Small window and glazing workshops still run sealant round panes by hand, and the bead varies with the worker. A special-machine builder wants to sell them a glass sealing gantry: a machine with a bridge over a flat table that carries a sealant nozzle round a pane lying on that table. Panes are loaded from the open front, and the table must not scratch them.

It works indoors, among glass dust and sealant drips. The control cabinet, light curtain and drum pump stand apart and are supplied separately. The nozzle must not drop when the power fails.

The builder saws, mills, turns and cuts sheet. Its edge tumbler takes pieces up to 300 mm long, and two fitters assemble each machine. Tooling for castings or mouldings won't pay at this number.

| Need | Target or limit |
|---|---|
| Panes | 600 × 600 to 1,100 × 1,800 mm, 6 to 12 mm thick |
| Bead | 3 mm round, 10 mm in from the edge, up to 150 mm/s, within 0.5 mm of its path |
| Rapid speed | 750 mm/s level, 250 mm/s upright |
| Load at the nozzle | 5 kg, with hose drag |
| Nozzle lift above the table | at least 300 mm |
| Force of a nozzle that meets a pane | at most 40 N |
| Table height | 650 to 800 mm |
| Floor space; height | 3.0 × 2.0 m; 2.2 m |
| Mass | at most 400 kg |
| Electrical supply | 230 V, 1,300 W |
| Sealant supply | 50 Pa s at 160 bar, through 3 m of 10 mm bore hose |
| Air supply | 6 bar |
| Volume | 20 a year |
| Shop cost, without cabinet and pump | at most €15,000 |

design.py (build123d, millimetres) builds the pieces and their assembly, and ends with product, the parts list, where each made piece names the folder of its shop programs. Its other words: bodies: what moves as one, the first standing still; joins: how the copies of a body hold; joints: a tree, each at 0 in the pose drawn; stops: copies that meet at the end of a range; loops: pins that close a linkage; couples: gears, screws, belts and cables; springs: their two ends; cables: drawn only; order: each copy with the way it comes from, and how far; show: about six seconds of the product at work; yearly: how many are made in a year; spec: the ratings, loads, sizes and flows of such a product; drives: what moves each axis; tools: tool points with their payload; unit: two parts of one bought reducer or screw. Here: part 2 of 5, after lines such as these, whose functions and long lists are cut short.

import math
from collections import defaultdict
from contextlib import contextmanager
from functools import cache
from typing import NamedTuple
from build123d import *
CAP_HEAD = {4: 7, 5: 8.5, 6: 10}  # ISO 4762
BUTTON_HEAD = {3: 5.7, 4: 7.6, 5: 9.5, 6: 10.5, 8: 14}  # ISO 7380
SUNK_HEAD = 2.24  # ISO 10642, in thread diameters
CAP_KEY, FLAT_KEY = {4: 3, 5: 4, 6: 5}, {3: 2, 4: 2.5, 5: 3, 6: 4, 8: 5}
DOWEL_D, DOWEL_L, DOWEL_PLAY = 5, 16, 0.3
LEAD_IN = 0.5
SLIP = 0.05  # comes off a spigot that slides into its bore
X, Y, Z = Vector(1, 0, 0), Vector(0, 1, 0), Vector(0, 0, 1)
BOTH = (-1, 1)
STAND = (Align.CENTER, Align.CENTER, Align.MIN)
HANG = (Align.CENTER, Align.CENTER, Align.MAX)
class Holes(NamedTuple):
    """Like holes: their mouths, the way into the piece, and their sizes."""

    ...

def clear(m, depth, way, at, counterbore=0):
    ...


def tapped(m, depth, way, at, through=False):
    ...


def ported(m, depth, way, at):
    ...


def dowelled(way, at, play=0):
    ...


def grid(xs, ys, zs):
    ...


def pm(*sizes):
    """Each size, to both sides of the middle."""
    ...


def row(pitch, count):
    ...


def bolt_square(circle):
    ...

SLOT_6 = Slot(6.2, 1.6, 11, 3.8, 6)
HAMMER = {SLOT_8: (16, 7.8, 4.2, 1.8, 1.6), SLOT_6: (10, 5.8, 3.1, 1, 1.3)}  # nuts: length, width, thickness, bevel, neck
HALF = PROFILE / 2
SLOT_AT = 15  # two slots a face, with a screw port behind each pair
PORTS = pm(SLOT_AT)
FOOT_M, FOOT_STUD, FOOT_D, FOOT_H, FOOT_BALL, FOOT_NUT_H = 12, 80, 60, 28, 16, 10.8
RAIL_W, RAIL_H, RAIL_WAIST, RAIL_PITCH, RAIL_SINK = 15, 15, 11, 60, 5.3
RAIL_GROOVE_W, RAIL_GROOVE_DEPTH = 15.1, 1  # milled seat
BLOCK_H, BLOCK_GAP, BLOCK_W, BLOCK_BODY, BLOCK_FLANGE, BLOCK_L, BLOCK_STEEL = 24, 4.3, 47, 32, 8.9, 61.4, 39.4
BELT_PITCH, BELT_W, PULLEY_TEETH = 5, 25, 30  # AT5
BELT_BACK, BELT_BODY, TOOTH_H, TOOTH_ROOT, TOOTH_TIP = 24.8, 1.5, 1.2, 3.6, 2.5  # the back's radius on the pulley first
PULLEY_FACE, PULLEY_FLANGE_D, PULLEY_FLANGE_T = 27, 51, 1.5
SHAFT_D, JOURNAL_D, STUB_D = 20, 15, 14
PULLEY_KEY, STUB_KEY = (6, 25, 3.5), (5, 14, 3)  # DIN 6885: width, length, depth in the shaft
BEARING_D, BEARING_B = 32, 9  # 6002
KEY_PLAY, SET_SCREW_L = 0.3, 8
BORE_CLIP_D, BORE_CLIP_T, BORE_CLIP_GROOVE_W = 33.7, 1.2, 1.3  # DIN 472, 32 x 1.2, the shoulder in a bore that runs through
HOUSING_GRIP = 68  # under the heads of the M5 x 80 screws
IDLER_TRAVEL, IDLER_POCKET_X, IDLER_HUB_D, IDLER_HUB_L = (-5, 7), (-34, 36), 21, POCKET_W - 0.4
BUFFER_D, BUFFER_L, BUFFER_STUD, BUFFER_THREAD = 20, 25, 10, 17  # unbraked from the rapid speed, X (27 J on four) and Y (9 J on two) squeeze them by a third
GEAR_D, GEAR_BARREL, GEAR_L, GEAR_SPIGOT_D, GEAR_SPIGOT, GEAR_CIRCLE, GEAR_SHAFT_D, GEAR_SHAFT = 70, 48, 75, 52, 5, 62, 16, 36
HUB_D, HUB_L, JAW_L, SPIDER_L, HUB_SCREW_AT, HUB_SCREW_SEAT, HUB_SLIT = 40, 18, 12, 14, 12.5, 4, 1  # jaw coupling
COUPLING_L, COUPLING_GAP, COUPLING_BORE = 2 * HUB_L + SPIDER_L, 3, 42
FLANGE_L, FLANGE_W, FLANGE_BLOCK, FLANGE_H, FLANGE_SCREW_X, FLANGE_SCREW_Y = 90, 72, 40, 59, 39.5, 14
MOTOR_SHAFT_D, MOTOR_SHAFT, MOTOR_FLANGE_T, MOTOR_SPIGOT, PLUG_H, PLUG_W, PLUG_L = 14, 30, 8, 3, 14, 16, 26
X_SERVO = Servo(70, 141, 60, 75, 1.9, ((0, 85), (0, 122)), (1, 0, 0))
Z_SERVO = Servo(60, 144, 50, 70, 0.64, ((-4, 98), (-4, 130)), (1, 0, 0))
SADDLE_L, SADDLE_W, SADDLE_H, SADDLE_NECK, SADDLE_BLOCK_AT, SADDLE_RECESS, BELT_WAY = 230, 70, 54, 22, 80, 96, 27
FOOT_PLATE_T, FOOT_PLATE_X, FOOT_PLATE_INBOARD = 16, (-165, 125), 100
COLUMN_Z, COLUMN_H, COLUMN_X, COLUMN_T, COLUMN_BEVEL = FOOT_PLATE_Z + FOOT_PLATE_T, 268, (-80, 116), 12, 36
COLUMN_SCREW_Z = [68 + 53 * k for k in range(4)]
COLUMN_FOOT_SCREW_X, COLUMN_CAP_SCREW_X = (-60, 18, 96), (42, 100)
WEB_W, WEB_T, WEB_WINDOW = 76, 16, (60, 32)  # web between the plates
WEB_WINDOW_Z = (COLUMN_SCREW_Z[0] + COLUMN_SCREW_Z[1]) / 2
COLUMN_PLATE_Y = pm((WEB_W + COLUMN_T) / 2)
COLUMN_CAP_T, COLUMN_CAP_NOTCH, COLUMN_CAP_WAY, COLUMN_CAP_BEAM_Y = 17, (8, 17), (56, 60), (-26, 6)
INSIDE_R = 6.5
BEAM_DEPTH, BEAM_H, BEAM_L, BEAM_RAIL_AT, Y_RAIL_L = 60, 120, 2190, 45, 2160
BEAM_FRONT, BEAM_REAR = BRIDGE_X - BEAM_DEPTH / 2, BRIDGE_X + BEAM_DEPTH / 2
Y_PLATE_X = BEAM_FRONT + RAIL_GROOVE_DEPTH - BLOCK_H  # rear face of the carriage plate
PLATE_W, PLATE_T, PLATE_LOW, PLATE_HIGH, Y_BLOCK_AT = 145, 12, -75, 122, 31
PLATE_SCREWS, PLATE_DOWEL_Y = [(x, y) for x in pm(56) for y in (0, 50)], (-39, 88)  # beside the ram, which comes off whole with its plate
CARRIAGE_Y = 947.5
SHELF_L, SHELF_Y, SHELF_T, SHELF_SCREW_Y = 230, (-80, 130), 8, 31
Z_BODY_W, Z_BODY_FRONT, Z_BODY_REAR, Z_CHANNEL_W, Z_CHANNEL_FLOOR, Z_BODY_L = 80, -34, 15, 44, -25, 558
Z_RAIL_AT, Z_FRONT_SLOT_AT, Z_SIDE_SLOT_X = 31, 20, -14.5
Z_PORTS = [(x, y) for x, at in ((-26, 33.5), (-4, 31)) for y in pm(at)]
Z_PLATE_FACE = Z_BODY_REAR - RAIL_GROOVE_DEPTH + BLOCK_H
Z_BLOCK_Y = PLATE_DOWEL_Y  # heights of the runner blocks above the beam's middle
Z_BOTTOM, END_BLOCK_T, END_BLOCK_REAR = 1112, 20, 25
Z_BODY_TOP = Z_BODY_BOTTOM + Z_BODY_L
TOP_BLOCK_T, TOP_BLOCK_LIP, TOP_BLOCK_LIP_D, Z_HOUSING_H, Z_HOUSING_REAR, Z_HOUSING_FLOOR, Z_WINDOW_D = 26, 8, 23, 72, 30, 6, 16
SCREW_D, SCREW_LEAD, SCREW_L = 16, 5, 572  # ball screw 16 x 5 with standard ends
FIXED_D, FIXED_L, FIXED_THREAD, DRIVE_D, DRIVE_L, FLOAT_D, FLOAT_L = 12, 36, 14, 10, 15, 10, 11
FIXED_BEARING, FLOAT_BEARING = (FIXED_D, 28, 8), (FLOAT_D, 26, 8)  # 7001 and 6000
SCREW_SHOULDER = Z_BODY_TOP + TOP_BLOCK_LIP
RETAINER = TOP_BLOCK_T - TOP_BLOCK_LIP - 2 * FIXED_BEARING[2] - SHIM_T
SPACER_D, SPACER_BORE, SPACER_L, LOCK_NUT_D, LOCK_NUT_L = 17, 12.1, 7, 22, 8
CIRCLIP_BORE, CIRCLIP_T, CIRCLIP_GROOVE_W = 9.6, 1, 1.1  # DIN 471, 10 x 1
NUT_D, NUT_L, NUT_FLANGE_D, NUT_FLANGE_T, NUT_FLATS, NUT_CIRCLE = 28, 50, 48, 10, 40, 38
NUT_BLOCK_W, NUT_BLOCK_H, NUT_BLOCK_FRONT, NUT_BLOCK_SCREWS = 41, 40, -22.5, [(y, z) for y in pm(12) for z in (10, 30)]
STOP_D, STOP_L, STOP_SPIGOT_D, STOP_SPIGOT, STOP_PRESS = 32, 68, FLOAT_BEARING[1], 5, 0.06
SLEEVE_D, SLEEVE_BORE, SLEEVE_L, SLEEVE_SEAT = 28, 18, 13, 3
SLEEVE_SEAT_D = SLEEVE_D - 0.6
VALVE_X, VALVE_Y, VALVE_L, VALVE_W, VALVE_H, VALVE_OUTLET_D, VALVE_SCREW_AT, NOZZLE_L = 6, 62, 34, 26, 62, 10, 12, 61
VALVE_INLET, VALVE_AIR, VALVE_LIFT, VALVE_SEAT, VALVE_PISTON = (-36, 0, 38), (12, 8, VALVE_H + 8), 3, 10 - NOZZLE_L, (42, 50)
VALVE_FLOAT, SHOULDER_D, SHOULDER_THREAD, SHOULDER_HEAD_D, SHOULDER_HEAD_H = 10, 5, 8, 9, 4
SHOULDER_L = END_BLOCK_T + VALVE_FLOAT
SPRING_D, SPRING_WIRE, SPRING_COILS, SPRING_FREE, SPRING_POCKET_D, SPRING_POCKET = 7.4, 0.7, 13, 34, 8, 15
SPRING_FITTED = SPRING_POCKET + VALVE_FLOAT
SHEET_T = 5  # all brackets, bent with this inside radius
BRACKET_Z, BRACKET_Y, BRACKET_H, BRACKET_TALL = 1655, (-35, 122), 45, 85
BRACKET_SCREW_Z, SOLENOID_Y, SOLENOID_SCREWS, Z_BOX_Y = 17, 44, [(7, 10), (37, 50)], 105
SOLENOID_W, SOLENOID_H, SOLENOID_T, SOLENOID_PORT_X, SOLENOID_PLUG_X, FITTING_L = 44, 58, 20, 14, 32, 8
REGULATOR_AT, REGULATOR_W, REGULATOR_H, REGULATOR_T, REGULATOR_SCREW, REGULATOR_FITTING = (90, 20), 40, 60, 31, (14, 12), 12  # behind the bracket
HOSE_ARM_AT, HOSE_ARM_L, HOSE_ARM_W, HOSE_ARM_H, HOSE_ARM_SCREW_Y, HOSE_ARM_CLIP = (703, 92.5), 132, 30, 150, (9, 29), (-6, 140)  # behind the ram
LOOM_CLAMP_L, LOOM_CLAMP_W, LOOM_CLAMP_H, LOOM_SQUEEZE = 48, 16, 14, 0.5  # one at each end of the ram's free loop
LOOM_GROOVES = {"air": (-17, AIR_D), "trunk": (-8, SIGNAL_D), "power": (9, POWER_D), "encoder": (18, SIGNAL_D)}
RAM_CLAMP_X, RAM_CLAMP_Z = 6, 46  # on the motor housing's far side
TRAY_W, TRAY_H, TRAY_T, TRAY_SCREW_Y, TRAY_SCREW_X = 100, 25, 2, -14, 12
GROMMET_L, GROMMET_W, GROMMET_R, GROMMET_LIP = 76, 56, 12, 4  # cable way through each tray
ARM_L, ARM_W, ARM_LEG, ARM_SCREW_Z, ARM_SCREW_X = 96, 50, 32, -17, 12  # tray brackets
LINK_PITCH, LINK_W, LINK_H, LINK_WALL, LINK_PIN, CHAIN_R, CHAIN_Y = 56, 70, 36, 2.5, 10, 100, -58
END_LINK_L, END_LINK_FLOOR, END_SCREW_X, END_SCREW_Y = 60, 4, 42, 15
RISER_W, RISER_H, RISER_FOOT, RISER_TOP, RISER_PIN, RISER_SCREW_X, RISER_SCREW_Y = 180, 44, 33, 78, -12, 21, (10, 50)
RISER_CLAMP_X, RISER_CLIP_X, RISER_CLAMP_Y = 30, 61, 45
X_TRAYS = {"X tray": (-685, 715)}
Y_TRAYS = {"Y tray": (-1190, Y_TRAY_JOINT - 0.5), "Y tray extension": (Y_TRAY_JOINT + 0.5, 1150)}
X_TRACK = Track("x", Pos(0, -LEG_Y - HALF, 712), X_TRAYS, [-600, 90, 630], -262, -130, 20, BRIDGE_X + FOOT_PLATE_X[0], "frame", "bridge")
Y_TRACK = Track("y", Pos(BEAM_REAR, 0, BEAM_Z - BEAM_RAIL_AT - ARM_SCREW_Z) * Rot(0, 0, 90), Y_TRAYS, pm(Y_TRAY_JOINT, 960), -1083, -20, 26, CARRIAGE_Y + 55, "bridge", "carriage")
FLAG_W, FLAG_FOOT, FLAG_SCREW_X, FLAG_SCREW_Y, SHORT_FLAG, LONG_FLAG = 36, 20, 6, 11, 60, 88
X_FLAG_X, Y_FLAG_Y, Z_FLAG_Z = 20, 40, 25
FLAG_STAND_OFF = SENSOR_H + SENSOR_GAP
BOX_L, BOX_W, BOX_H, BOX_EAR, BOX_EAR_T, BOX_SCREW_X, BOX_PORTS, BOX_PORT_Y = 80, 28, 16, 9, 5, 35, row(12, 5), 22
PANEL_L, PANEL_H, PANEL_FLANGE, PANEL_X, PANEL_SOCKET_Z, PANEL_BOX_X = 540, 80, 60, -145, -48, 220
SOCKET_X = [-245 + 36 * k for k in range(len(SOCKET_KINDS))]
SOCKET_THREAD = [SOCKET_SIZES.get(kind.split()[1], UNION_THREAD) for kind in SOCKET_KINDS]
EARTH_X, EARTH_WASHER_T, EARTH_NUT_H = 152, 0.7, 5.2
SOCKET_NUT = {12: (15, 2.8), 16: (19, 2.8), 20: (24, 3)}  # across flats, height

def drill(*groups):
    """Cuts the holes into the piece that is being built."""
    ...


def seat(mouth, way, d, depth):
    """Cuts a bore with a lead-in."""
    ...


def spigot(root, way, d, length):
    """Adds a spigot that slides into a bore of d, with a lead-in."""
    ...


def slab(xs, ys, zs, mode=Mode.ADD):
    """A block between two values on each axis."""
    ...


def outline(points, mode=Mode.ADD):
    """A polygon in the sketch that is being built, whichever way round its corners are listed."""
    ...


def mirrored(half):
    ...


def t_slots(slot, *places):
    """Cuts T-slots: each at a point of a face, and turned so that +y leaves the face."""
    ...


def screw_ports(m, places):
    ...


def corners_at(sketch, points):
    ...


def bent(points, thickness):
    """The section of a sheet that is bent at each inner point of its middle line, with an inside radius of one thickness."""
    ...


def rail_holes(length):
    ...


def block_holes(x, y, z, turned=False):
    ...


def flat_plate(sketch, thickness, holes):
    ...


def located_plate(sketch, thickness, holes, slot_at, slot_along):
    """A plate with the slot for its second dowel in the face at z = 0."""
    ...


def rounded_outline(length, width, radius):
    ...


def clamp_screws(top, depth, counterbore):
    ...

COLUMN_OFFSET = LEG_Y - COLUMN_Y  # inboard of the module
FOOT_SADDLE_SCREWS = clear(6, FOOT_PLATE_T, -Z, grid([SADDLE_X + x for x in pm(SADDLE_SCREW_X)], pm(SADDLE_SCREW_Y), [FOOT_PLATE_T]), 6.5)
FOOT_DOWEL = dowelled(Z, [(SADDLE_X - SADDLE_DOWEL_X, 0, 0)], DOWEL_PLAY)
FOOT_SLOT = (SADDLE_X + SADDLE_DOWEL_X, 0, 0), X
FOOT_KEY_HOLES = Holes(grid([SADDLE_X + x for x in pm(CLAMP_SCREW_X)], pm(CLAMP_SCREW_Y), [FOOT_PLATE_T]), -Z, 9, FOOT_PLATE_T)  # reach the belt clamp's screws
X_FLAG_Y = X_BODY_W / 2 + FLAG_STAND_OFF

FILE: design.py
FOOT_RISER_THREADS = tapped(5, FOOT_PLATE_T, -Z, grid([FOOT_PLATE_X[0] + RISER_SCREW_X], [y - HALF for y in RISER_SCREW_Y], [FOOT_PLATE_T]), through=True)
FOOT_FLAG_THREADS = tapped(4, 9, Z, grid([X_FLAG_X + x for x in pm(FLAG_SCREW_X)], [X_FLAG_Y + FLAG_SCREW_Y], [0]))


def foot_column_screws(side):
    return clear(6, FOOT_PLATE_T, Z, grid(COLUMN_FOOT_SCREW_X, [y - side * COLUMN_OFFSET for y in COLUMN_PLATE_Y], [0]), 6.5)


def foot_outline(side):
    """Wide under the column; ahead of it only as wide as the saddle, so that the ram passes."""
    (front, rear), edge, step = FOOT_PLATE_X, side * SADDLE_W / 2, COLUMN_X[0]
    corners = [(front, edge), (rear, edge), (rear, -side * FOOT_PLATE_INBOARD), (step, -side * FOOT_PLATE_INBOARD), (step, -edge), (front, -edge)]
    with BuildSketch() as plan:
        outline(corners)
        fillet(corners_at(plan, [(step, -edge)]), INSIDE_R)
        fillet(corners_at(plan, corners), 3)
    return plan.sketch


LEFT_FOOT_HOLES = [FOOT_SADDLE_SCREWS, FOOT_KEY_HOLES, FOOT_DOWEL, foot_column_screws(1)]
RIGHT_FOOT_HOLES = [FOOT_SADDLE_SCREWS, FOOT_KEY_HOLES, FOOT_DOWEL, foot_column_screws(-1), FOOT_RISER_THREADS, FOOT_FLAG_THREADS]


@cache
def make_left_foot_plate():
    return located_plate(foot_outline(1), FOOT_PLATE_T, LEFT_FOOT_HOLES, *FOOT_SLOT)


@cache
def make_right_foot_plate():
    return located_plate(foot_outline(-1), FOOT_PLATE_T, RIGHT_FOOT_HOLES, *FOOT_SLOT)


COLUMN_WEB_SCREWS = clear(6, COLUMN_T, -Z, grid([0], COLUMN_SCREW_Z, [COLUMN_T]))
COLUMN_EDGE_THREADS = [tapped(6, 18, Y, grid(COLUMN_FOOT_SCREW_X, [0], [COLUMN_T / 2])), tapped(6, 18, -Y, grid(COLUMN_CAP_SCREW_X, [COLUMN_H], [COLUMN_T / 2]))]


def column_outline():
    front, rear = COLUMN_X
    with BuildSketch() as plan:
        outline([(front, 0), (rear, 0), (rear, COLUMN_H), (front, COLUMN_H)])
        chamfer(corners_at(plan, [(front, COLUMN_H)]), COLUMN_BEVEL)
    return plan.sketch


@cache
def make_column_plate():
    return flat_plate(column_outline(), COLUMN_T, [COLUMN_WEB_SCREWS, *COLUMN_EDGE_THREADS])


WEB_THREADS = [tapped(6, 16, -side * X, grid([side * WEB_W / 2], COLUMN_SCREW_Z, [WEB_T / 2])) for side in BOTH]


def web_outline():
    with BuildSketch() as plan:
        Rectangle(WEB_W, COLUMN_H, align=(Align.CENTER, Align.MIN))
        with Locations((0, WEB_WINDOW_Z)):  # cable way
            RectangleRounded(*WEB_WINDOW, INSIDE_R, mode=Mode.SUBTRACT)
    return plan.sketch


@cache
def make_column_web():
    return flat_plate(web_outline(), WEB_T, WEB_THREADS)


COLUMN_CAP_SCREWS = clear(6, COLUMN_CAP_T, -Z, grid(COLUMN_CAP_SCREW_X, COLUMN_PLATE_Y, [COLUMN_CAP_T]))
COLUMN_BEAM_SCREWS = clear(6, COLUMN_CAP_T, -Z, grid(PORTS, COLUMN_CAP_BEAM_Y, [COLUMN_CAP_T]))


def column_cap_outline():
    """Notched at the front for the end housing, and at the rear for the cables; turned over on the right."""
    front, rear, edge = -BEAM_DEPTH / 2, COLUMN_X[1], WEB_W / 2 + COLUMN_T
    (notch_x, notch_y), (way_x, way_w) = COLUMN_CAP_NOTCH, COLUMN_CAP_WAY
    inside = [(way_x, -way_w / 2), (way_x, way_w / 2), (notch_x, notch_y)]
    with BuildSketch() as plan:
        outline([(front, -edge), (rear, -edge), (rear, -way_w / 2), *inside[:2], (rear, way_w / 2), (rear, edge), (notch_x, edge), inside[2], (front, notch_y)])
        fillet(corners_at(plan, inside), INSIDE_R)
    return plan.sketch


@cache
def make_column_cap():
    return flat_plate(column_cap_outline(), COLUMN_CAP_T, [COLUMN_CAP_SCREWS, COLUMN_BEAM_SCREWS])


# ================================================================ Y carriage: plates as seen from the front, y up from the beam's middle
def plate_outline():
    with BuildSketch() as plan:
        with Locations((0, (PLATE_LOW + PLATE_HIGH) / 2)):
            Rectangle(PLATE_W, PLATE_HIGH - PLATE_LOW)
        fillet(plan.vertices().group_by(Axis.Y)[0], 4)
    return plan.sketch


Y_PLATE_DOWELS = dowelled(-Z, grid([0], PLATE_DOWEL_Y, [PLATE_T]))
Z_PLATE_DOWEL = dowelled(Z, [(0, PLATE_DOWEL_Y[0], 0)], DOWEL_PLAY)
Z_PLATE_SLOT = (0, PLATE_DOWEL_Y[1], 0), Y
PLATE_TOP_THREADS = tapped(5, 11, -Y, grid(pm(SHELF_SCREW_Y), [PLATE_HIGH], [PLATE_T / 2]))
Y_BLOCK_SCREWS = clear(5, PLATE_T, -Z, block_holes(pm(Y_BLOCK_AT), pm(BEAM_RAIL_AT), PLATE_T), 5.5)
Y_CLAMP_SCREWS = clamp_screws(PLATE_T, PLATE_T, 4.5)
Y_PLATE_THREADS = tapped(6, PLATE_T, -Z, [(x, y, PLATE_T) for x, y in PLATE_SCREWS], through=True)


@cache
def make_y_plate():
    return flat_plate(plate_outline(), PLATE_T, [Y_BLOCK_SCREWS, Y_CLAMP_SCREWS, Y_PLATE_THREADS, Y_PLATE_DOWELS, PLATE_TOP_THREADS])


Z_FLAG_Y = Z_BODY_W / 2 + FLAG_STAND_OFF + TRAY_T
Z_PLATE_SCREWS = clear(6, PLATE_T, -Z, [(x, y, PLATE_T) for x, y in PLATE_SCREWS], 6.5)
Z_BLOCK_SCREWS = clear(5, PLATE_T, Z, block_holes(pm(Z_RAIL_AT), Z_BLOCK_Y, 0, turned=True), 5.5)
Z_NUT_BLOCK_SCREWS = clear(5, PLATE_T, Z, [(x, y, 0) for x, y in NUT_BLOCK_SCREWS], 5.5)
Z_FLAG_THREADS = tapped(4, PLATE_T, -Z, grid([FLAG_SCREW_Y - Z_FLAG_Y], [Z_FLAG_Z + y for y in pm(FLAG_SCREW_X)], [PLATE_T]), through=True)
Z_DATUM_PINS = dowelled(-Z, grid([Z_RAIL_AT + (BLOCK_W + DOWEL_D) / 2], Z_BLOCK_Y, [PLATE_T]))  # the right rail's blocks lie against these
Z_PLATE_HOLES = [Z_PLATE_SCREWS, Z_PLATE_DOWEL, Z_DATUM_PINS, Z_FLAG_THREADS, Z_BLOCK_SCREWS, Z_NUT_BLOCK_SCREWS, PLATE_TOP_THREADS]


@cache
def make_z_plate():
    return located_plate(plate_outline(), PLATE_T, Z_PLATE_HOLES, *Z_PLATE_SLOT)


SHELF_X = Y_PLATE_X - 2 * PLATE_T + SHELF_L / 2
SHELF_SCREWS = clear(5, SHELF_T, -Z, grid([PLATE_T * k - SHELF_L / 2 for k in (0.5, 1.5)], pm(SHELF_SCREW_Y), [SHELF_T]))
SHELF_RISER_THREADS = tapped(5, SHELF_T, -Z, grid([BEAM_REAR - y - SHELF_X for y in RISER_SCREW_Y], [Y_TRACK.riser + RISER_SCREW_X - CARRIAGE_Y], [SHELF_T]), through=True)
SHELF_FLAG_THREADS = tapped(4, SHELF_T, -Z, grid([BEAM_REAR + FLAG_STAND_OFF + FLAG_SCREW_Y - SHELF_X], [Y_FLAG_Y + y for y in pm(FLAG_SCREW_X)], [SHELF_T]), through=True)
SHELF_ARM_THREADS = tapped(5, SHELF_T, -Z, grid([HOSE_ARM_AT[0] - SHELF_X], [HOSE_ARM_AT[1] + y for y in HOSE_ARM_SCREW_Y], [SHELF_T]), through=True)
SHELF_HOLES = [SHELF_SCREWS, SHELF_RISER_THREADS, SHELF_FLAG_THREADS, SHELF_ARM_THREADS]


def shelf_outline():
    with BuildSketch() as plan:
        with Locations((0, sum(SHELF_Y) / 2)):
            RectangleRounded(SHELF_L, SHELF_Y[1] - SHELF_Y[0], 4)
    return plan.sketch


@cache
def make_chain_shelf():
    """Reaches back over the beam to the moving end of the Y chain."""
    return flat_plate(shelf_outline(), SHELF_T, SHELF_HOLES)


# ================================================================ Z ram
def ram_outline(rear):
    with BuildSketch() as plan:
        with Locations(((Z_BODY_FRONT + rear) / 2, 0)):
            RectangleRounded(rear - Z_BODY_FRONT, Z_BODY_W, 2)
    return plan.sketch


@cache
def z_section():
    """A channel that is open to the rear, with a rail on each leg."""
    with BuildSketch() as section:
        add(ram_outline(Z_BODY_REAR))
        with Locations((Z_CHANNEL_FLOOR, 0)):
            RectangleRounded(Z_BODY_W, Z_CHANNEL_W, 2, align=(Align.MIN, Align.CENTER), mode=Mode.SUBTRACT)
        for side in BOTH:
            t_slots(SLOT_6, (Z_BODY_FRONT, side * Z_FRONT_SLOT_AT, 90), (Z_SIDE_SLOT_X, side * Z_BODY_W / 2, 90 - 90 * side))
        screw_ports(5, Z_PORTS)
    return section.sketch


Z_RAIL_THREADS = tapped(4, 9, -X, grid([Z_BODY_REAR - RAIL_GROOVE_DEPTH], pm(Z_RAIL_AT), rail_holes(Z_BODY_L)))
Z_BODY_THREADS = [ported(5, 15, -side * Z, [(x, y, side * Z_BODY_L / 2) for x, y in Z_PORTS]) for side in BOTH]


@cache
def make_z_body():
    with BuildPart() as body:
        extrude(z_section(), Z_BODY_L / 2, both=True)
        with Locations(*grid([Z_BODY_REAR], pm(Z_RAIL_AT), [0])):
            Box(2 * RAIL_GROOVE_DEPTH, RAIL_GROOVE_W, Z_BODY_L, mode=Mode.SUBTRACT)
        drill(Z_RAIL_THREADS, *Z_BODY_THREADS)
    return body.part


VALVE_PAD = (2 * VALVE_X - END_BLOCK_REAR, VALVE_Y + VALVE_W / 2)  # its outer front corner


def end_block_outline():
    """The ram's section, and a pad for the sealant valve on its far side."""
    edge, (pad_x, pad_y) = Z_BODY_W / 2, VALVE_PAD
    corners = [(Z_BODY_FRONT, -edge), (END_BLOCK_REAR, -edge), (END_BLOCK_REAR, pad_y), (pad_x, pad_y), (pad_x, edge), (Z_BODY_FRONT, edge)]
    with BuildSketch() as plan:
        outline(corners)
        fillet(corners_at(plan, [(pad_x, edge)]), INSIDE_R)
        fillet(corners_at(plan, corners), 2)
    return plan.sketch


END_BLOCK_SCREWS = clear(5, END_BLOCK_T, Z, [(x, y, 0) for x, y in Z_PORTS], 7)
VALVE_SCREWS = clear(SHOULDER_D, END_BLOCK_T, Z, grid([VALVE_X + x for x in pm(VALVE_SCREW_AT)], [VALVE_Y], [0]), SPRING_POCKET)._replace(head_d=SPRING_POCKET_D)
VALVE_GUIDE = Holes([(VALVE_X, VALVE_Y, END_BLOCK_T)], -Z, VALVE_OUTLET_D, END_BLOCK_T, "reamed")


@cache
def make_z_end_block():
    with BuildPart() as block:
        extrude(end_block_outline(), END_BLOCK_T, dir=Z)
        seat((0, 0, 0), Z, FLOAT_BEARING[1], END_BLOCK_T)
        seat((0, 0, END_BLOCK_T), -Z, STOP_SPIGOT_D, STOP_SPIGOT)
        drill(END_BLOCK_SCREWS, VALVE_SCREWS, VALVE_GUIDE)
    return block.part


TOP_BLOCK_SCREWS = clear(5, TOP_BLOCK_T, -Z, [(x, y, TOP_BLOCK_T) for x, y in Z_PORTS])


@cache
def make_z_bearing_block():
    with BuildPart() as block:
        extrude(ram_outline(Z_HOUSING_REAR), TOP_BLOCK_T, dir=Z)
        Hole(TOP_BLOCK_LIP_D / 2)
        seat((0, 0, TOP_BLOCK_T), -Z, FIXED_BEARING[1], TOP_BLOCK_T - TOP_BLOCK_LIP)
        seat((0, 0, 0), Z, STOP_SPIGOT_D, STOP_SPIGOT + LEAD_IN)
        drill(TOP_BLOCK_SCREWS)
    return block.part


@cache
def make_stop_tube():
    """Its shoulder at z = 0 bears on the block that its spigot is pressed into."""
    with BuildPart() as tube:
        Cylinder(STOP_D / 2, STOP_L, align=STAND)
        Cylinder((STOP_SPIGOT_D + STOP_PRESS) / 2, STOP_SPIGOT, align=HANG)
        rims = tube.edges().filter_by(GeomType.CIRCLE).sort_by(Axis.Z)
        chamfer([rims[0], rims[-1]], LEAD_IN)
        Hole(SLEEVE_BORE / 2)
        seat((0, 0, STOP_L), -Z, SLEEVE_SEAT_D, SLEEVE_SEAT)
    return tube.part


@cache
def make_float_spring():
    with BuildPart() as spring:
        Cylinder(SPRING_D / 2, SPRING_FITTED, align=STAND)
        Hole(SPRING_D / 2 - SPRING_WIRE)
    return spring.part


Z_COUPLING_Z = SCREW_SHOULDER + FIXED_L - Z_BODY_TOP - TOP_BLOCK_T  # above the motor housing's foot
Z_HOUSING_SCREWS = clear(5, Z_HOUSING_H, -Z, [(x, y, Z_HOUSING_H) for x, y in Z_PORTS], Z_HOUSING_H + TOP_BLOCK_T - HOUSING_GRIP)
Z_MOTOR_THREADS = tapped(5, 14, -Z, grid(bolt_square(Z_SERVO.circle), bolt_square(Z_SERVO.circle), [Z_HOUSING_H]))
Z_CLAMP_THREAD = tapped(5, 8, -Y, [(RAM_CLAMP_X, Z_BODY_W / 2, RAM_CLAMP_Z)])
Z_WINDOW = Holes([(Z_BODY_FRONT, HUB_SCREW_AT, Z_COUPLING_Z + HUB_L / 2)], X, Z_WINDOW_D, -Z_BODY_FRONT, through=True)


@cache
def make_z_motor_housing():
    """Its spigot clamps the outer races of the screw's fixed bearings through a shim; the window reaches the coupling's screw."""
    with BuildPart() as housing:
        extrude(ram_outline(Z_HOUSING_REAR), Z_HOUSING_H, dir=Z)
        spigot((0, 0, 0), -Z, FIXED_BEARING[1], RETAINER)
        Hole(TOP_BLOCK_LIP_D / 2)
        with Locations((0, 0, Z_HOUSING_FLOOR)):
            Cylinder(COUPLING_BORE / 2, Z_HOUSING_H, align=STAND, mode=Mode.SUBTRACT)
        seat((0, 0, Z_HOUSING_H), -Z, Z_SERVO.spigot, MOTOR_SPIGOT + LEAD_IN)
        drill(Z_HOUSING_SCREWS, Z_MOTOR_THREADS, Z_CLAMP_THREAD, Z_WINDOW)
    return housing.part


NUT_THREADS = tapped(5, 13, -Z, grid(bolt_square(NUT_CIRCLE), bolt_square(NUT_CIRCLE), [NUT_BLOCK_H]))
NUT_BLOCK_THREADS = tapped(5, 12, -X, [(Z_PLATE_FACE, y, z) for y, z in NUT_BLOCK_SCREWS])


def nut_block_outline():
    with BuildSketch() as plan:
        with Locations((NUT_BLOCK_FRONT, 0)):
            Rectangle(Z_PLATE_FACE - NUT_BLOCK_FRONT, NUT_BLOCK_W, align=(Align.MIN, Align.CENTER))
    return plan.sketch


@cache
def make_nut_block():
    with BuildPart() as block:
        extrude(nut_block_outline(), NUT_BLOCK_H, dir=Z)
        seat((0, 0, NUT_BLOCK_H), -Z, NUT_D, NUT_BLOCK_H)
        drill(NUT_THREADS, NUT_BLOCK_THREADS)
    return block.part


@cache
def make_screw_spacer():
    with BuildPart() as spacer:
        Cylinder(SPACER_D / 2, SPACER_L, align=STAND)
        Hole(SPACER_BORE / 2)
    return spacer.part


# The pilot valve's bracket, as seen from behind: x is the ram's y, and y is up
BRACKET_SCREWS = clear(4, SHEET_T, Z, grid(pm(Z_FRONT_SLOT_AT), [BRACKET_SCREW_Z], [0]))
BRACKET_THREADS = tapped(4, SHEET_T, Z, [(SOLENOID_Y + x, y, 0) for x, y in SOLENOID_SCREWS] + grid([REGULATOR_AT[0] + x for x in pm(REGULATOR_SCREW[0])], [REGULATOR_AT[1] + REGULATOR_SCREW[1]], [0]) + grid([Z_BOX_Y], [BRACKET_TALL / 2 + y for y in pm(BOX_SCREW_X)], [0]), through=True)


def bracket_outline():
    (right, left), step = BRACKET_Y, SOLENOID_Y + 40
    with BuildSketch() as plan:
        outline([(right, 0), (left, 0), (left, BRACKET_TALL), (step, BRACKET_TALL), (step - (BRACKET_TALL - BRACKET_H), BRACKET_H), (right, BRACKET_H)])
        fillet(plan.vertices(), 4)
    return plan.sketch


@cache
def make_valve_bracket():
    return flat_plate(bracket_outline(), SHEET_T, [BRACKET_SCREWS, BRACKET_THREADS])


LOOM_CLAMP_SCREW = clear(5, LOOM_CLAMP_H, -Z, [(0, 0, LOOM_CLAMP_H)])


def loom_clamp_outline():
    return rounded_outline(LOOM_CLAMP_L, LOOM_CLAMP_W, 2)


@cache
def make_loom_clamp():
    """Squeezes three cables and the air line onto the face that it is screwed to."""
    with BuildPart() as clamp:
        extrude(loom_clamp_outline(), LOOM_CLAMP_H, dir=Z)
        for x, d in LOOM_GROOVES.values():
            slab((x - d / 2, x + d / 2), pm(LOOM_CLAMP_W), (0, d - LOOM_SQUEEZE), Mode.SUBTRACT)
        drill(LOOM_CLAMP_SCREW)
    return clamp.part


# ================================================================ bent sheet; each section is its middle line in y and z
TRAY_SECTION = [(-TRAY_T / 2, TRAY_H), (-TRAY_T / 2, TRAY_T / 2), (TRAY_T / 2 - TRAY_W, TRAY_T / 2), (TRAY_T / 2 - TRAY_W, TRAY_H)]
ARM_SECTION = [(-SHEET_T / 2, -ARM_LEG), (-SHEET_T / 2, -SHEET_T / 2), (-ARM_L, -SHEET_T / 2)]
RISER_SECTION = [(-RISER_FOOT, SHEET_T / 2), (-SHEET_T / 2, SHEET_T / 2), (-SHEET_T / 2, RISER_H - SHEET_T / 2), (RISER_TOP, RISER_H - SHEET_T / 2)]
HOSE_ARM_SECTION = [(0, SHEET_T / 2), (HOSE_ARM_L - SHEET_T / 2, SHEET_T / 2), (HOSE_ARM_L - SHEET_T / 2, HOSE_ARM_H)]
PANEL_SECTION = [(SHEET_T / 2, -PANEL_H), (SHEET_T / 2, -SHEET_T / 2), (PANEL_FLANGE, -SHEET_T / 2)]


def flag_section(length):
    return [(FLAG_FOOT, TRAY_T / 2), (TRAY_T / 2, TRAY_T / 2), (TRAY_T / 2, length)]


def bent_plate(section, thickness, ends, holes):
    with BuildPart() as plate:
        extrude(Plane.YZ.offset(ends[0]) * bent(section, thickness), ends[1] - ends[0], dir=X)
        drill(*holes)
    return plate.part


def tray_holes(track, ends):
    """For the arms, and for the chain's fixed end where that lies on this length."""
    groups = [
        clear(4, TRAY_T, -Z, grid([at + x for at in track.arms for x in pm(TRAY_SCREW_X)], [TRAY_SCREW_Y], [TRAY_T])),
        clear(5, TRAY_T, -Z, grid([track.first_pin - END_SCREW_X], [CHAIN_Y + y for y in pm(END_SCREW_Y)], [TRAY_T])),
    ]
    groups = [holes._replace(at=[(x, y, z) for x, y, z in holes.at if ends[0] < x < ends[1]]) for holes in groups]
    return [holes for holes in groups if holes.at]


def cable_way(track):
    with BuildSketch() as opening:
        with Locations((track.cable_way, CHAIN_Y)):
            RectangleRounded(GROMMET_L, GROMMET_W, GROMMET_R)
    return opening.sketch


def tray(track, ends):
    with BuildPart() as trough:
        add(bent_plate(TRAY_SECTION, TRAY_T, ends, tray_holes(track, ends)))
        extrude(cable_way(track), TRAY_T, dir=Z, mode=Mode.SUBTRACT)
    return trough.part


@cache
def make_x_tray():
    return tray(X_TRACK, X_TRAYS["X tray"])


@cache
def make_y_tray():
    return tray(Y_TRACK, Y_TRAYS["Y tray"])


@cache
def make_y_tray_extension():
    ends = Y_TRAYS["Y tray extension"]
    return bent_plate(TRAY_SECTION, TRAY_T, ends, tray_holes(Y_TRACK, ends))


ARM_SCREWS = clear(6, SHEET_T, Y, grid(pm(ARM_SCREW_X), [-SHEET_T], [ARM_SCREW_Z]))
ARM_THREADS = tapped(4, SHEET_T, -Z, grid(pm(TRAY_SCREW_X), [TRAY_SCREW_Y], [0]), through=True)


@cache
def make_tray_arm():
    return bent_plate(ARM_SECTION, SHEET_T, pm(ARM_W / 2), [ARM_SCREWS, ARM_THREADS])


RISER_ENDS = (-TRAY_W, RISER_W - TRAY_W)  # the riser lies across its track
RISER_SCREWS = clear(5, SHEET_T, -Z, grid(RISER_SCREW_Y, [-RISER_SCREW_X], [SHEET_T]))
RISER_THREADS = tapped(5, SHEET_T, -Z, grid([CHAIN_Y + x for x in pm(END_SCREW_Y)], [END_SCREW_X - RISER_PIN], [RISER_H]) + grid([RISER_CLAMP_X, RISER_CLIP_X], [RISER_CLAMP_Y], [RISER_H]), through=True)


@cache
def make_chain_riser():
    """Carries a chain's moving end and, on the carriage, the clamps of the ram's free loop."""
    return bent_plate(RISER_SECTION, SHEET_T, RISER_ENDS, [RISER_SCREWS, RISER_THREADS])


HOSE_ARM_SCREWS = clear(5, SHEET_T, -Z, grid([0], HOSE_ARM_SCREW_Y, [SHEET_T]))
HOSE_ARM_THREAD = tapped(5, SHEET_T, Y, [(HOSE_ARM_CLIP[0], HOSE_ARM_L - SHEET_T, HOSE_ARM_CLIP[1])], through=True)


@cache
def make_hose_arm():
    """Holds the fixed leg of the sealant hose's hoop 200 from the moving one."""
    return bent_plate(HOSE_ARM_SECTION, SHEET_T, pm(HOSE_ARM_W / 2), [HOSE_ARM_SCREWS, HOSE_ARM_THREAD])


FLAG_SCREWS = clear(4, TRAY_T, -Z, grid(pm(FLAG_SCREW_X), [FLAG_SCREW_Y], [TRAY_T]))


@cache
def make_short_flag():
    return bent_plate(flag_section(SHORT_FLAG), TRAY_T, pm(FLAG_W / 2), [FLAG_SCREWS])


@cache
def make_long_flag():
    return bent_plate(flag_section(LONG_FLAG), TRAY_T, pm(FLAG_W / 2), [FLAG_SCREWS])


PANEL_SCREWS = clear(6, SHEET_T, Z, grid(row(200, 3), [HALF + SLOT_AT], [-SHEET_T]))
PANEL_SOCKETS = [Holes([(x, 0, PANEL_SOCKET_Z) for x, m in zip(SOCKET_X, SOCKET_THREAD) if m == size], Y, size + 0.5, SHEET_T) for size in SOCKET_NUT]
EARTH_HOLE = clear(6, SHEET_T, Y, [(EARTH_X, 0, PANEL_SOCKET_Z)])
PANEL_THREADS = tapped(4, SHEET_T, Y, grid([PANEL_BOX_X + x for x in pm(BOX_SCREW_X)], [0], [PANEL_SOCKET_Z]), through=True)


@cache
def make_connector_panel():
    """Hangs under the right joist; the cabinet's cables and hoses plug in here"""
    return bent_plate(PANEL_SECTION, SHEET_T, pm(PANEL_L / 2), [PANEL_SCREWS, *PANEL_SOCKETS, EARTH_HOLE, PANEL_THREADS])


# ================================================================ bought: fasteners
def hexagon(across_flats, z, height, mode=Mode.ADD):
    with BuildSketch(Plane.XY.offset(z)) as plan:
        RegularPolygon(across_flats / 2, 6, major_radius=False)
    extrude(plan.sketch, height, dir=Z, mode=mode)

def rod(d, low, high, mode=Mode.ADD):
    """A cylinder on the z axis between two heights."""
    with Locations((0, 0, low)):
        Cylinder(d / 2, high - low, align=STAND, mode=mode)


def stud(root, way, d, length, mode=Mode.ADD):
    with Locations(Plane(root, z_dir=way)):
        Cylinder(d / 2, length, align=STAND, mode=mode)


@cache
def make_cap_screw(m, length):
    with BuildPart() as screw:
        rod(CAP_HEAD[m], 0, m)
        chamfer(screw.edges().sort_by(Axis.Z)[-1], m / 10)
        rod(m, -length, 0)
        hexagon(CAP_KEY[m], 0.45 * m, m, Mode.SUBTRACT)
    return screw.part


@cache
def make_button_screw(m, length):
    r, h = BUTTON_HEAD[m] / 2, 0.55 * m
    with BuildPart() as screw:
        with BuildSketch(Plane.XZ):
            with BuildLine():
                Polyline((0.4 * r, h), (0, h), (0, -length), (m / 2, -length), (m / 2, 0), (r, 0), (r, 0.15 * h))
                ThreePointArc((r, 0.15 * h), (0.75 * r, 0.68 * h), (0.4 * r, h))
            make_face()
        revolve(axis=Axis.Z)
        hexagon(FLAT_KEY[m], 0.4 * h, h, Mode.SUBTRACT)
    return screw.part


@cache
def make_shoulder_screw():
    """Its shoulder seats at z = 0."""
    with BuildPart() as screw:
        rod(4, -SHOULDER_THREAD, 0)
        rod(SHOULDER_D, 0, SHOULDER_L)
        rod(SHOULDER_HEAD_D, SHOULDER_L, SHOULDER_L + SHOULDER_HEAD_H)
        hexagon(FLAT_KEY[4], SHOULDER_L + 1.5, SHOULDER_HEAD_H, Mode.SUBTRACT)
    return screw.part


@cache
def make_sunk_screw(m, length):
    with BuildPart() as screw:
        Cone(m / 2, SUNK_HEAD * m / 2, (SUNK_HEAD - 1) * m / 2, align=HANG)
        rod(m, -length, 0)
        hexagon(FLAT_KEY[m], -0.44 * m, m, Mode.SUBTRACT)
    return screw.part


@cache
def make_set_screw(length):
    with BuildPart() as screw:
        rod(4, -length, 0)
        hexagon(2, -2.5, 2.5, Mode.SUBTRACT)
    return screw.part


@cache
def make_nut(m, across_flats, height):
    with BuildPart() as nut:
        hexagon(across_flats, 0, height)
        Hole(m / 2)
    return nut.part


@cache
def make_hammer_nut(slot, m):
    """Its shoulders bear under the slot's lips at z = 0; two round corners let it turn a quarter."""
    length, width, thickness, bevel, neck = HAMMER[slot]
    with BuildPart() as nut:
        with BuildSketch(Plane.YZ):
            outline(mirrored([(length / 2, 0), (length / 2, bevel - thickness), (length / 2 - bevel, -thickness)]))
        extrude(amount=width / 2, both=True)
        for across, height, mode in ((length, -thickness, Mode.INTERSECT), (width, neck, Mode.ADD)):
            with BuildSketch() as plan:
                Rectangle(width, across)
                fillet([v for v in plan.vertices() if v.X * v.Y > 0], 0.45 * width)
            extrude(amount=height, mode=mode)
        Hole(m / 2)
    return nut.part


@cache
def make_dowel(d, length):
    with BuildPart() as pin:
        rod(d, 0, length)
        chamfer(pin.edges().filter_by(GeomType.CIRCLE), LEAD_IN)
    return pin.part


def add_key(key, d, middle):
    """A parallel key on the +y side of a shaft of d."""
    width, length, depth = key
    with BuildSketch(Plane((0, d / 2 - depth, middle), x_dir=Z, z_dir=Y)) as plan:
        SlotOverall(length, width)
    extrude(plan.sketch, width, dir=Y)


def keyway(key, d, ends):
    width, _, depth = key
    slab(pm(width / 2), (0, d / 2 - depth + width + KEY_PLAY), ends, Mode.SUBTRACT)


@cache
def make_key(key):
    width, length, _ = key
    with BuildPart() as bar:
        with BuildSketch():
            SlotOverall(length, width)
        extrude(amount=width)
        chamfer(bar.faces().filter_by(Axis.Z).edges(), 0.3)
    return bar.part


FOOT_BALL_Z = 3 + FOOT_BALL / 2 - FOOT_H


@cache
def make_foot_stud():
    with BuildPart() as spindle:
        rod(FOOT_M, 0, FOOT_STUD)
        hexagon(17, -7, 7)
        rod(0.58 * FOOT_BALL, FOOT_BALL_Z, -7)
        with Locations((0, 0, FOOT_BALL_Z)):
            Sphere(FOOT_BALL / 2)
    return spindle.part


@cache
def make_foot_base():
    top = FOOT_BALL_Z + 0.24 * FOOT_BALL
    with BuildPart() as base:
        with BuildSketch(Plane.XZ) as section:
            outline([(0, -FOOT_H), (FOOT_D / 2, -FOOT_H), (FOOT_D / 2, 4.4 - FOOT_H), (0.85 * FOOT_BALL, top - 3), (0.72 * FOOT_BALL, top), (0, top)])
            fillet(corners_at(section, [(FOOT_D / 2, 4.4 - FOOT_H)]), 1.8)
        revolve(axis=Axis.Z)
        with Locations((0, 0, FOOT_BALL_Z)):
            Sphere(FOOT_BALL / 2 + 0.1, mode=Mode.SUBTRACT)
    return base.part


# ================================================================ bought: guides, bearings and drive parts
def rail_section(play):
    w, waist, h = RAIL_W / 2 + play, RAIL_WAIST / 2 + play, RAIL_H
    with BuildSketch(Plane.YZ) as section:
        outline(mirrored([(w, -play), (w, 0.45 * h), (waist, 0.58 * h), (waist, 0.68 * h), (w, 0.8 * h), (w, 0.95 * h + play), (w - 0.05 * h, h + play)]))
    return section.sketch


def rail_screws(length):
    return clear(4, RAIL_H, -Z, grid(rail_holes(length), [0], [RAIL_H]), RAIL_SINK)


@cache
def make_rail(length):
    with BuildPart() as rail:
        extrude(rail_section(0), length / 2, both=True)
        drill(rail_screws(length))
    return rail.part


BLOCK_THREADS = tapped(5, BLOCK_FLANGE, -Z, block_holes([0], [0], BLOCK_H), through=True)


@cache
def make_runner_block():
    with BuildPart() as block:
        slab(pm(BLOCK_STEEL / 2), pm(BLOCK_BODY / 2), (BLOCK_GAP, BLOCK_H))
        slab(pm(BLOCK_STEEL / 2), pm(BLOCK_W / 2), (BLOCK_H - BLOCK_FLANGE, BLOCK_H))
        slab(pm(BLOCK_L / 2), pm(BLOCK_BODY / 2 - 0.5), (BLOCK_GAP, BLOCK_H - 1))  # end caps with their wipers
        extrude(rail_section(0.15), BLOCK_L / 2, both=True, mode=Mode.SUBTRACT)
        drill(BLOCK_THREADS)
    return block.part


PULLEY_BEARING = (JOURNAL_D, BEARING_D, BEARING_B)


@cache
def make_ring(outside, bore, width):
    with BuildPart() as ring:
        rod(outside, 0, width)
        Hole(bore / 2)
    return ring.part


def make_inner_ring(bore, outside, width):
    return make_ring(bore + 0.32 * (outside - bore), bore, width)


def make_outer_ring(bore, outside, width):
    return make_ring(outside, bore + 0.32 * (outside - bore) + 0.2, width)


@cache
def make_bore_circlip():
    outer, back, lug, gap, hole = BORE_CLIP_D / 2, 3.2, 5.4, 6, 2.5
    with BuildPart() as ring:
        with BuildSketch():
            Circle(outer)
            with Locations((0, -0.25 * back)):
                Circle(outer - 0.75 * back, mode=Mode.SUBTRACT)
            with PolarLocations(outer - lug / 2 - 0.1, 2, -112, 88):
                Circle(lug / 2)
                Circle(hole / 2, mode=Mode.SUBTRACT)
            Rectangle(gap, outer + 1, align=(Align.CENTER, Align.MAX), mode=Mode.SUBTRACT)
        extrude(amount=BORE_CLIP_T)
    return ring.part


BELT_LAND = BELT_BACK - BELT_BODY
KEY_TOP = SHAFT_D / 2 - PULLEY_KEY[2] + PULLEY_KEY[0]
PULLEY_SET_SCREW = tapped(4, BELT_LAND - KEY_TOP, -Y, [(0, BELT_LAND, 0)], through=True)


def toothed_wheel(bore):
    floor = BELT_LAND - TOOTH_H - 0.15
    with BuildPart() as wheel:
        with BuildSketch():
            Circle(BELT_LAND - 0.05)
            with PolarLocations(0, PULLEY_TEETH):
                outline([(floor, -TOOTH_TIP / 2 - 0.1), (BELT_LAND, -TOOTH_ROOT / 2 - 0.15), (BELT_LAND, TOOTH_ROOT / 2 + 0.15), (floor, TOOTH_TIP / 2 + 0.1)], Mode.SUBTRACT)
        extrude(amount=PULLEY_FACE / 2, both=True)
        for side in BOTH:
            stud((0, 0, side * PULLEY_FACE / 2), side * Z, PULLEY_FLANGE_D, PULLEY_FLANGE_T)
        Hole(bore / 2)
    return wheel.part


@cache
def make_pulley():
    wheel = toothed_wheel(SHAFT_D)
    with BuildPart() as pulley:
        add(wheel)
        keyway(PULLEY_KEY, SHAFT_D, pm(PULLEY_FACE))
        drill(PULLEY_SET_SCREW)
    return pulley.part


@cache
def make_idler_pulley():
    return toothed_wheel(IDLER_HUB_D + 2 * SLIP)


@cache
def make_idler_hub():
    """The inner rings of the idler's two bearings and their spacers, drawn as one"""
    with BuildPart() as hub:
        Cylinder(IDLER_HUB_D / 2, IDLER_HUB_L)
        Hole(JOURNAL_D / 2)
    return hub.part


@cache
def make_belt(centres):
    """Round both pulleys."""
    tooth = [(-TOOTH_ROOT / 2, BELT_LAND), (-TOOTH_TIP / 2, BELT_LAND - TOOTH_H), (TOOTH_TIP / 2, BELT_LAND - TOOTH_H), (TOOTH_ROOT / 2, BELT_LAND)]
    run = [(x + u, v) for x in row(BELT_PITCH, round(centres / BELT_PITCH)) for u, v in tooth]
    turns = [2 * math.pi * (k + 0.5) / PULLEY_TEETH for k in range(PULLEY_TEETH // 2)]
    wrap = [(centres / 2 + u * math.cos(a) + v * math.sin(a), v * math.cos(a) - u * math.sin(a)) for a in turns for u, v in tooth]
    with BuildSketch() as back:
        SlotCenterToCenter(centres, 2 * BELT_BACK)
    teeth = Wire.make_polygon([(side * x, side * y, 0) for side in BOTH for x, y in run + wrap])
    return Solid.extrude(Face(back.wire(), [teeth]).moved(Location(Plane.XZ.offset(-BELT_W / 2))), -BELT_W * Y)


def jaws(first, z, height, mode):
    with BuildSketch(Plane.XY.offset(z)) as plan:
        with PolarLocations(0, 3, first):
            outline([(0, 0), (HUB_D, -HUB_D * math.tan(math.radians(18))), (HUB_D, HUB_D * math.tan(math.radians(18)))])
        Circle(HUB_D / 2, mode=Mode.INTERSECT)
        Circle(0.28 * HUB_D, mode=Mode.SUBTRACT)
    extrude(plan.sketch, height, dir=Z, mode=mode)


HUB_SCREW = clear(5, HUB_D / 2, -X, [(HUB_D / 2, -HUB_SCREW_AT, HUB_L / 2)], HUB_D / 2 - HUB_SCREW_SEAT)
HUB_THREAD = tapped(5, HUB_D / 2, -X, [(0, -HUB_SCREW_AT, HUB_L / 2)], through=True)


@cache
def make_coupling_hub(bore, keyed):
    """A slit hub with a screw across the slit, and three jaws."""
    with BuildPart() as hub:
        rod(HUB_D, 0, HUB_L)
        jaws(0, HUB_L, JAW_L, Mode.ADD)
        Hole(bore / 2)
        slab(pm(HUB_SLIT / 2), (-HUB_D, 0), (0, HUB_L), Mode.SUBTRACT)
        if keyed:
            keyway(STUB_KEY, bore, (0, HUB_L))
        drill(HUB_SCREW, HUB_THREAD)
    return hub.part


@cache
def make_spider():
    with BuildPart() as spider:
        rod(HUB_D, 0, SPIDER_L)
        Hole(GEAR_SHAFT_D / 2 + 0.5)
        for first in (0, 60):
            jaws(first, 0, SPIDER_L, Mode.SUBTRACT)
    return spider.part


@cache
def make_buffer():
    with BuildPart() as buffer:
        rod(BUFFER_D, 0, BUFFER_L)
        rod(6, -BUFFER_STUD, 0)
    return buffer.part


# The gearhead and the motors have their faces at z = 0 and their shafts toward -z
GEAR_THREADS = tapped(5, 11, Z, grid(bolt_square(GEAR_CIRCLE), bolt_square(GEAR_CIRCLE), [0]), through=True)
ADAPTER_THREADS = tapped(5, 12, -Z, grid(bolt_square(X_SERVO.circle), bolt_square(X_SERVO.circle), [GEAR_L]), through=True)
GEAR_JOURNAL, GEAR_CARRIER, GEAR_HUB, GEAR_ROOM = 25, 52, 28, (12, 42)
MOTOR_KEY_Z = -MOTOR_SPIGOT - 1 - HUB_L / 2
INPUT_SET_SCREW = tapped(4, 5, -Y, [(0, GEAR_HUB / 2, GEAR_L + MOTOR_KEY_Z)], through=True)


@cache
def make_gearhead_case():
    with BuildPart() as case:
        rod(GEAR_D, 0, GEAR_BARREL)
        spigot((0, 0, 0), -Z, GEAR_SPIGOT_D, GEAR_SPIGOT)
        Hole(GEAR_JOURNAL / 2 + SLIP)
        rod(GEAR_CARRIER + 2, *GEAR_ROOM, Mode.SUBTRACT)
        rod(GEAR_HUB + 2 * SLIP, GEAR_ROOM[1], GEAR_BARREL, Mode.SUBTRACT)
        drill(GEAR_THREADS)
    return case.part


@cache
def make_gearhead_adapter():
    with BuildPart() as adapter:
        extrude(Plane.XY.offset(GEAR_BARREL) * rounded_outline(X_SERVO.side, X_SERVO.side, 5), GEAR_L - GEAR_BARREL, dir=Z)
        Hole(GEAR_HUB / 2 + 2)
        seat((0, 0, GEAR_L), -Z, X_SERVO.spigot, MOTOR_SPIGOT + LEAD_IN)
        drill(ADAPTER_THREADS)
        stud((0, 0, GEAR_L + MOTOR_KEY_Z), Y, 6, X_SERVO.side, Mode.SUBTRACT)  # reaches the set screw
    return adapter.part


@cache
def make_gearhead_output():
    with BuildPart() as carrier:
        rod(GEAR_SHAFT_D, -GEAR_SHAFT, 0)
        rod(GEAR_JOURNAL, -GEAR_SPIGOT, GEAR_ROOM[0] + 1)
        rod(GEAR_CARRIER, GEAR_ROOM[0] + SLIP, GEAR_ROOM[1] - 1)
        rod(8, 22, GEAR_ROOM[1], Mode.SUBTRACT)
        add_key(STUB_KEY, GEAR_SHAFT_D, COUPLING_GAP + COUPLING_L - HUB_L / 2 - FLANGE_H)
    return carrier.part


@cache
def make_gearhead_input():
    """The sun, with the hub that takes the motor's shaft."""
    ends = (GEAR_L - MOTOR_SHAFT - LEAD_IN, GEAR_L)
    with BuildPart() as sun:
        rod(6, 24, GEAR_ROOM[1])
        rod(GEAR_HUB, GEAR_ROOM[1], GEAR_L - MOTOR_SPIGOT - 1)
        rod(MOTOR_SHAFT_D, *ends, Mode.SUBTRACT)
        keyway(STUB_KEY, MOTOR_SHAFT_D, ends)
        drill(INPUT_SET_SCREW)
    return sun.part


def motor_screws(servo):
    return clear(5, MOTOR_FLANGE_T, -Z, grid(bolt_square(servo.circle), bolt_square(servo.circle), [MOTOR_FLANGE_T]))


def rotor_room(servo):
    return 2 * MOTOR_FLANGE_T, servo.length - 45


@cache
def make_motor_case(servo):
    with BuildPart() as case:
        extrude(rounded_outline(servo.side, servo.side, 5), MOTOR_FLANGE_T, dir=Z)
        for shrink, length in ((0, servo.length - 32), (1, servo.length)):  # stator, then the encoder's cover
            with BuildSketch() as section:
                Rectangle(servo.side - shrink, servo.side - shrink)
                chamfer(section.vertices(), servo.side / 5)
                with PolarLocations(servo.circle / 2, 4, 45):
                    Circle(5, mode=Mode.SUBTRACT)
            extrude(amount=length)
        spigot((0, 0, 0), -Z, servo.spigot, MOTOR_SPIGOT)
        for x, z in servo.plugs:
            with Locations(Plane((x, servo.side / 2 - 1, z), x_dir=servo.outlet, z_dir=Y)):
                Box(PLUG_L, PLUG_W, PLUG_H + 1, align=STAND)
        rod(MOTOR_SHAFT_D + 2 * SLIP, -MOTOR_SPIGOT, servo.length - 20, Mode.SUBTRACT)
        rod(servo.side / 2 + 1, *rotor_room(servo), Mode.SUBTRACT)
        drill(motor_screws(servo))
    return case.part


@cache
def make_motor_rotor(servo):
    low, high = rotor_room(servo)
    with BuildPart() as rotor:
        rod(MOTOR_SHAFT_D, -MOTOR_SHAFT, servo.length - 21)
        rod(servo.side / 2, low + SLIP, high - SLIP)
        add_key(STUB_KEY, MOTOR_SHAFT_D, MOTOR_KEY_Z)
    return rotor.part


@cache
def make_ball_screw():
    """Hangs from its shoulder at z = 0."""
    groove = -SCREW_L - FLOAT_BEARING[2]
    with BuildPart() as screw:
        rod(SCREW_D, -SCREW_L, 0)
        rod(FIXED_D, 0, FIXED_L)
        rod(DRIVE_D, FIXED_L, FIXED_L + DRIVE_L)
        rod(FLOAT_D, -SCREW_L - FLOAT_L, -SCREW_L)
        ends = screw.edges().filter_by(GeomType.CIRCLE).sort_by(Axis.Z)
        chamfer([ends[0], ends[-1]], LEAD_IN)
        rod(FLOAT_D, groove - CIRCLIP_GROOVE_W, groove, Mode.SUBTRACT)
        rod(CIRCLIP_BORE, groove - CIRCLIP_GROOVE_W, groove)
    return screw.part


NUT_SCREWS = clear(5, NUT_FLANGE_T, -Z, grid(bolt_square(NUT_CIRCLE), bolt_square(NUT_CIRCLE), [NUT_FLANGE_T]))


@cache
def make_ball_nut():
    with BuildPart() as nut:
        rod(NUT_FLANGE_D, 0, NUT_FLANGE_T)
        Box(NUT_FLANGE_D, NUT_FLATS, NUT_FLANGE_T, align=STAND, mode=Mode.INTERSECT)
        rod(NUT_D, NUT_FLANGE_T - NUT_L, 0)
        Hole(SCREW_D / 2 + 0.2)
        drill(NUT_SCREWS, NUT_SCREWS._replace(at=grid(pm(NUT_CIRCLE / 2), [0], [NUT_FLANGE_T])))  # DIN 69051: six holes, of which four are used
    return nut.part


@cache
def make_circlip():
    inner, back, lug, lug_w, gap, hole = CIRCLIP_BORE / 2, 1.8, 3.3, 3, 2.4, 1.5
    across = gap / 2 + lug_w / 2
    with BuildPart() as ring:
        with BuildSketch() as flat:
            with Locations((0, 0.2 * back)):
                Circle(inner + 0.8 * back)
            with Locations(*[(x, -0.6 * inner) for x in pm(across)]):
                Rectangle(lug_w, inner + lug, align=(Align.CENTER, Align.MAX))
            Circle(inner + lug, mode=Mode.INTERSECT)
            Circle(inner, mode=Mode.SUBTRACT)
            Rectangle(gap, inner + 2 * lug, align=(Align.CENTER, Align.MAX), mode=Mode.SUBTRACT)
            fillet(flat.vertices(), 0.15 * back)
            with Locations(*[(x, -math.sqrt((inner + lug - hole) ** 2 - across**2)) for x in pm(across)]):
                Circle(hole / 2, mode=Mode.SUBTRACT)
        extrude(amount=CIRCLIP_T)
    return ring.part


@cache
def make_screw_lock_nut():
    with BuildPart() as nut:
        rod(LOCK_NUT_D, 0, LOCK_NUT_L)
        Hole(FIXED_D / 2)
        with PolarLocations(LOCK_NUT_D / 2, 4):
            Box(4, 3, LOCK_NUT_L, align=STAND, mode=Mode.SUBTRACT)
    return nut.part


# ================================================================ bought: the sealant valve and its pilot
VALVE_THREADS = tapped(4, 10, Z, grid(pm(VALVE_SCREW_AT), [0], [0]), through=True)
VALVE_BORE, NEEDLE_D, ORIFICE_D, PISTON_D, GALLERY_D, VENT_D = 7, 4, 3, 22, 3, 2
VALVE_FEED_Z, ELBOW_D = 20, 12


@cache
def make_valve_body():
    """An air cylinder over the sealant's inlet, and the outlet barrel with its nozzle. The air goes under the piston; the spring's side is vented."""
    (x, _, top), air, barrel = VALVE_INLET, Vector(*VALVE_AIR[:2]), VALVE_OUTLET_D - SLIP
    floor, gallery = VALVE_PISTON[0] - GALLERY_D, (VALVE_PISTON[0] - GALLERY_D / 2) * Z
    with BuildPart() as valve:
        extrude(rounded_outline(VALVE_L, VALVE_W, 3), VALVE_H, dir=Z)
        rod(barrel, VALVE_SEAT, 0)
        with Locations((0, 0, VALVE_SEAT)):
            Cone(ORIFICE_D / 2 + 0.5, barrel / 2, NOZZLE_L + VALVE_SEAT, align=HANG)
        slab((x - ELBOW_D / 2, 0), pm(ELBOW_D / 2), [VALVE_FEED_Z + z for z in pm(ELBOW_D / 2)])
        stud((x, 0, VALVE_FEED_Z), Z, ELBOW_D - 1, top - VALVE_FEED_Z)
        stud(air + VALVE_H * Z, Z, 9, FITTING_L)
        rod(ORIFICE_D, -NOZZLE_L, 0, Mode.SUBTRACT)
        rod(VALVE_BORE, VALVE_SEAT, VALVE_FEED_Z + ELBOW_D / 2, Mode.SUBTRACT)
        stud((x, 0, VALVE_FEED_Z - 3), Z, 6, top, Mode.SUBTRACT)
        stud((0, 0, VALVE_FEED_Z), -X, 5, -x, Mode.SUBTRACT)
        rod(NEEDLE_D + SLIP, 0, floor, Mode.SUBTRACT)
        rod(PISTON_D + SLIP, floor - LEAD_IN, VALVE_PISTON[1] + VALVE_LIFT, Mode.SUBTRACT)
        stud(air + (floor - LEAD_IN) * Z, Z, GALLERY_D, VALVE_H, Mode.SUBTRACT)
        stud(gallery, air, GALLERY_D - LEAD_IN, air.length, Mode.SUBTRACT)
        rod(VENT_D, VALVE_PISTON[1], VALVE_H, Mode.SUBTRACT)
        drill(VALVE_THREADS)
    return valve.part


@cache
def make_valve_needle():
    with BuildPart() as needle:
        rod(NEEDLE_D, VALVE_SEAT, VALVE_PISTON[0])
        rod(PISTON_D, *VALVE_PISTON)
    return needle.part


SOLENOID_HOLES = clear(4, SOLENOID_T, Z, [(x, y, -SOLENOID_T) for x, y in SOLENOID_SCREWS])
SOLENOID_INLET, SOLENOID_OUTLET, SOLENOID_PLUG = [(x, y, -SOLENOID_T / 2) for x, y in ((SOLENOID_PORT_X, SOLENOID_H + FITTING_L), (SOLENOID_PLUG_X, -FITTING_L), (SOLENOID_PLUG_X, SOLENOID_H + FITTING_L))]


@cache
def make_pilot_valve():
    with BuildPart() as valve:
        slab((0, SOLENOID_W), (0, SOLENOID_H), (-SOLENOID_T, 0))
        fillet(valve.edges().filter_by(Axis.Y), 2)
        for mouth, inward in ((SOLENOID_INLET, -Y), (SOLENOID_OUTLET, Y), (SOLENOID_PLUG, -Y)):
            stud(mouth, inward, 12, FITTING_L)
        drill(SOLENOID_HOLES)
    return valve.part


REGULATOR_HOLES = clear(4, REGULATOR_T, -Z, grid(pm(REGULATOR_SCREW[0]), [REGULATOR_SCREW[1]], [REGULATOR_T]))
REGULATOR_INLET, REGULATOR_OUTLET = [(0, y, REGULATOR_T / 2) for y in (REGULATOR_H + REGULATOR_FITTING, -REGULATOR_FITTING)]
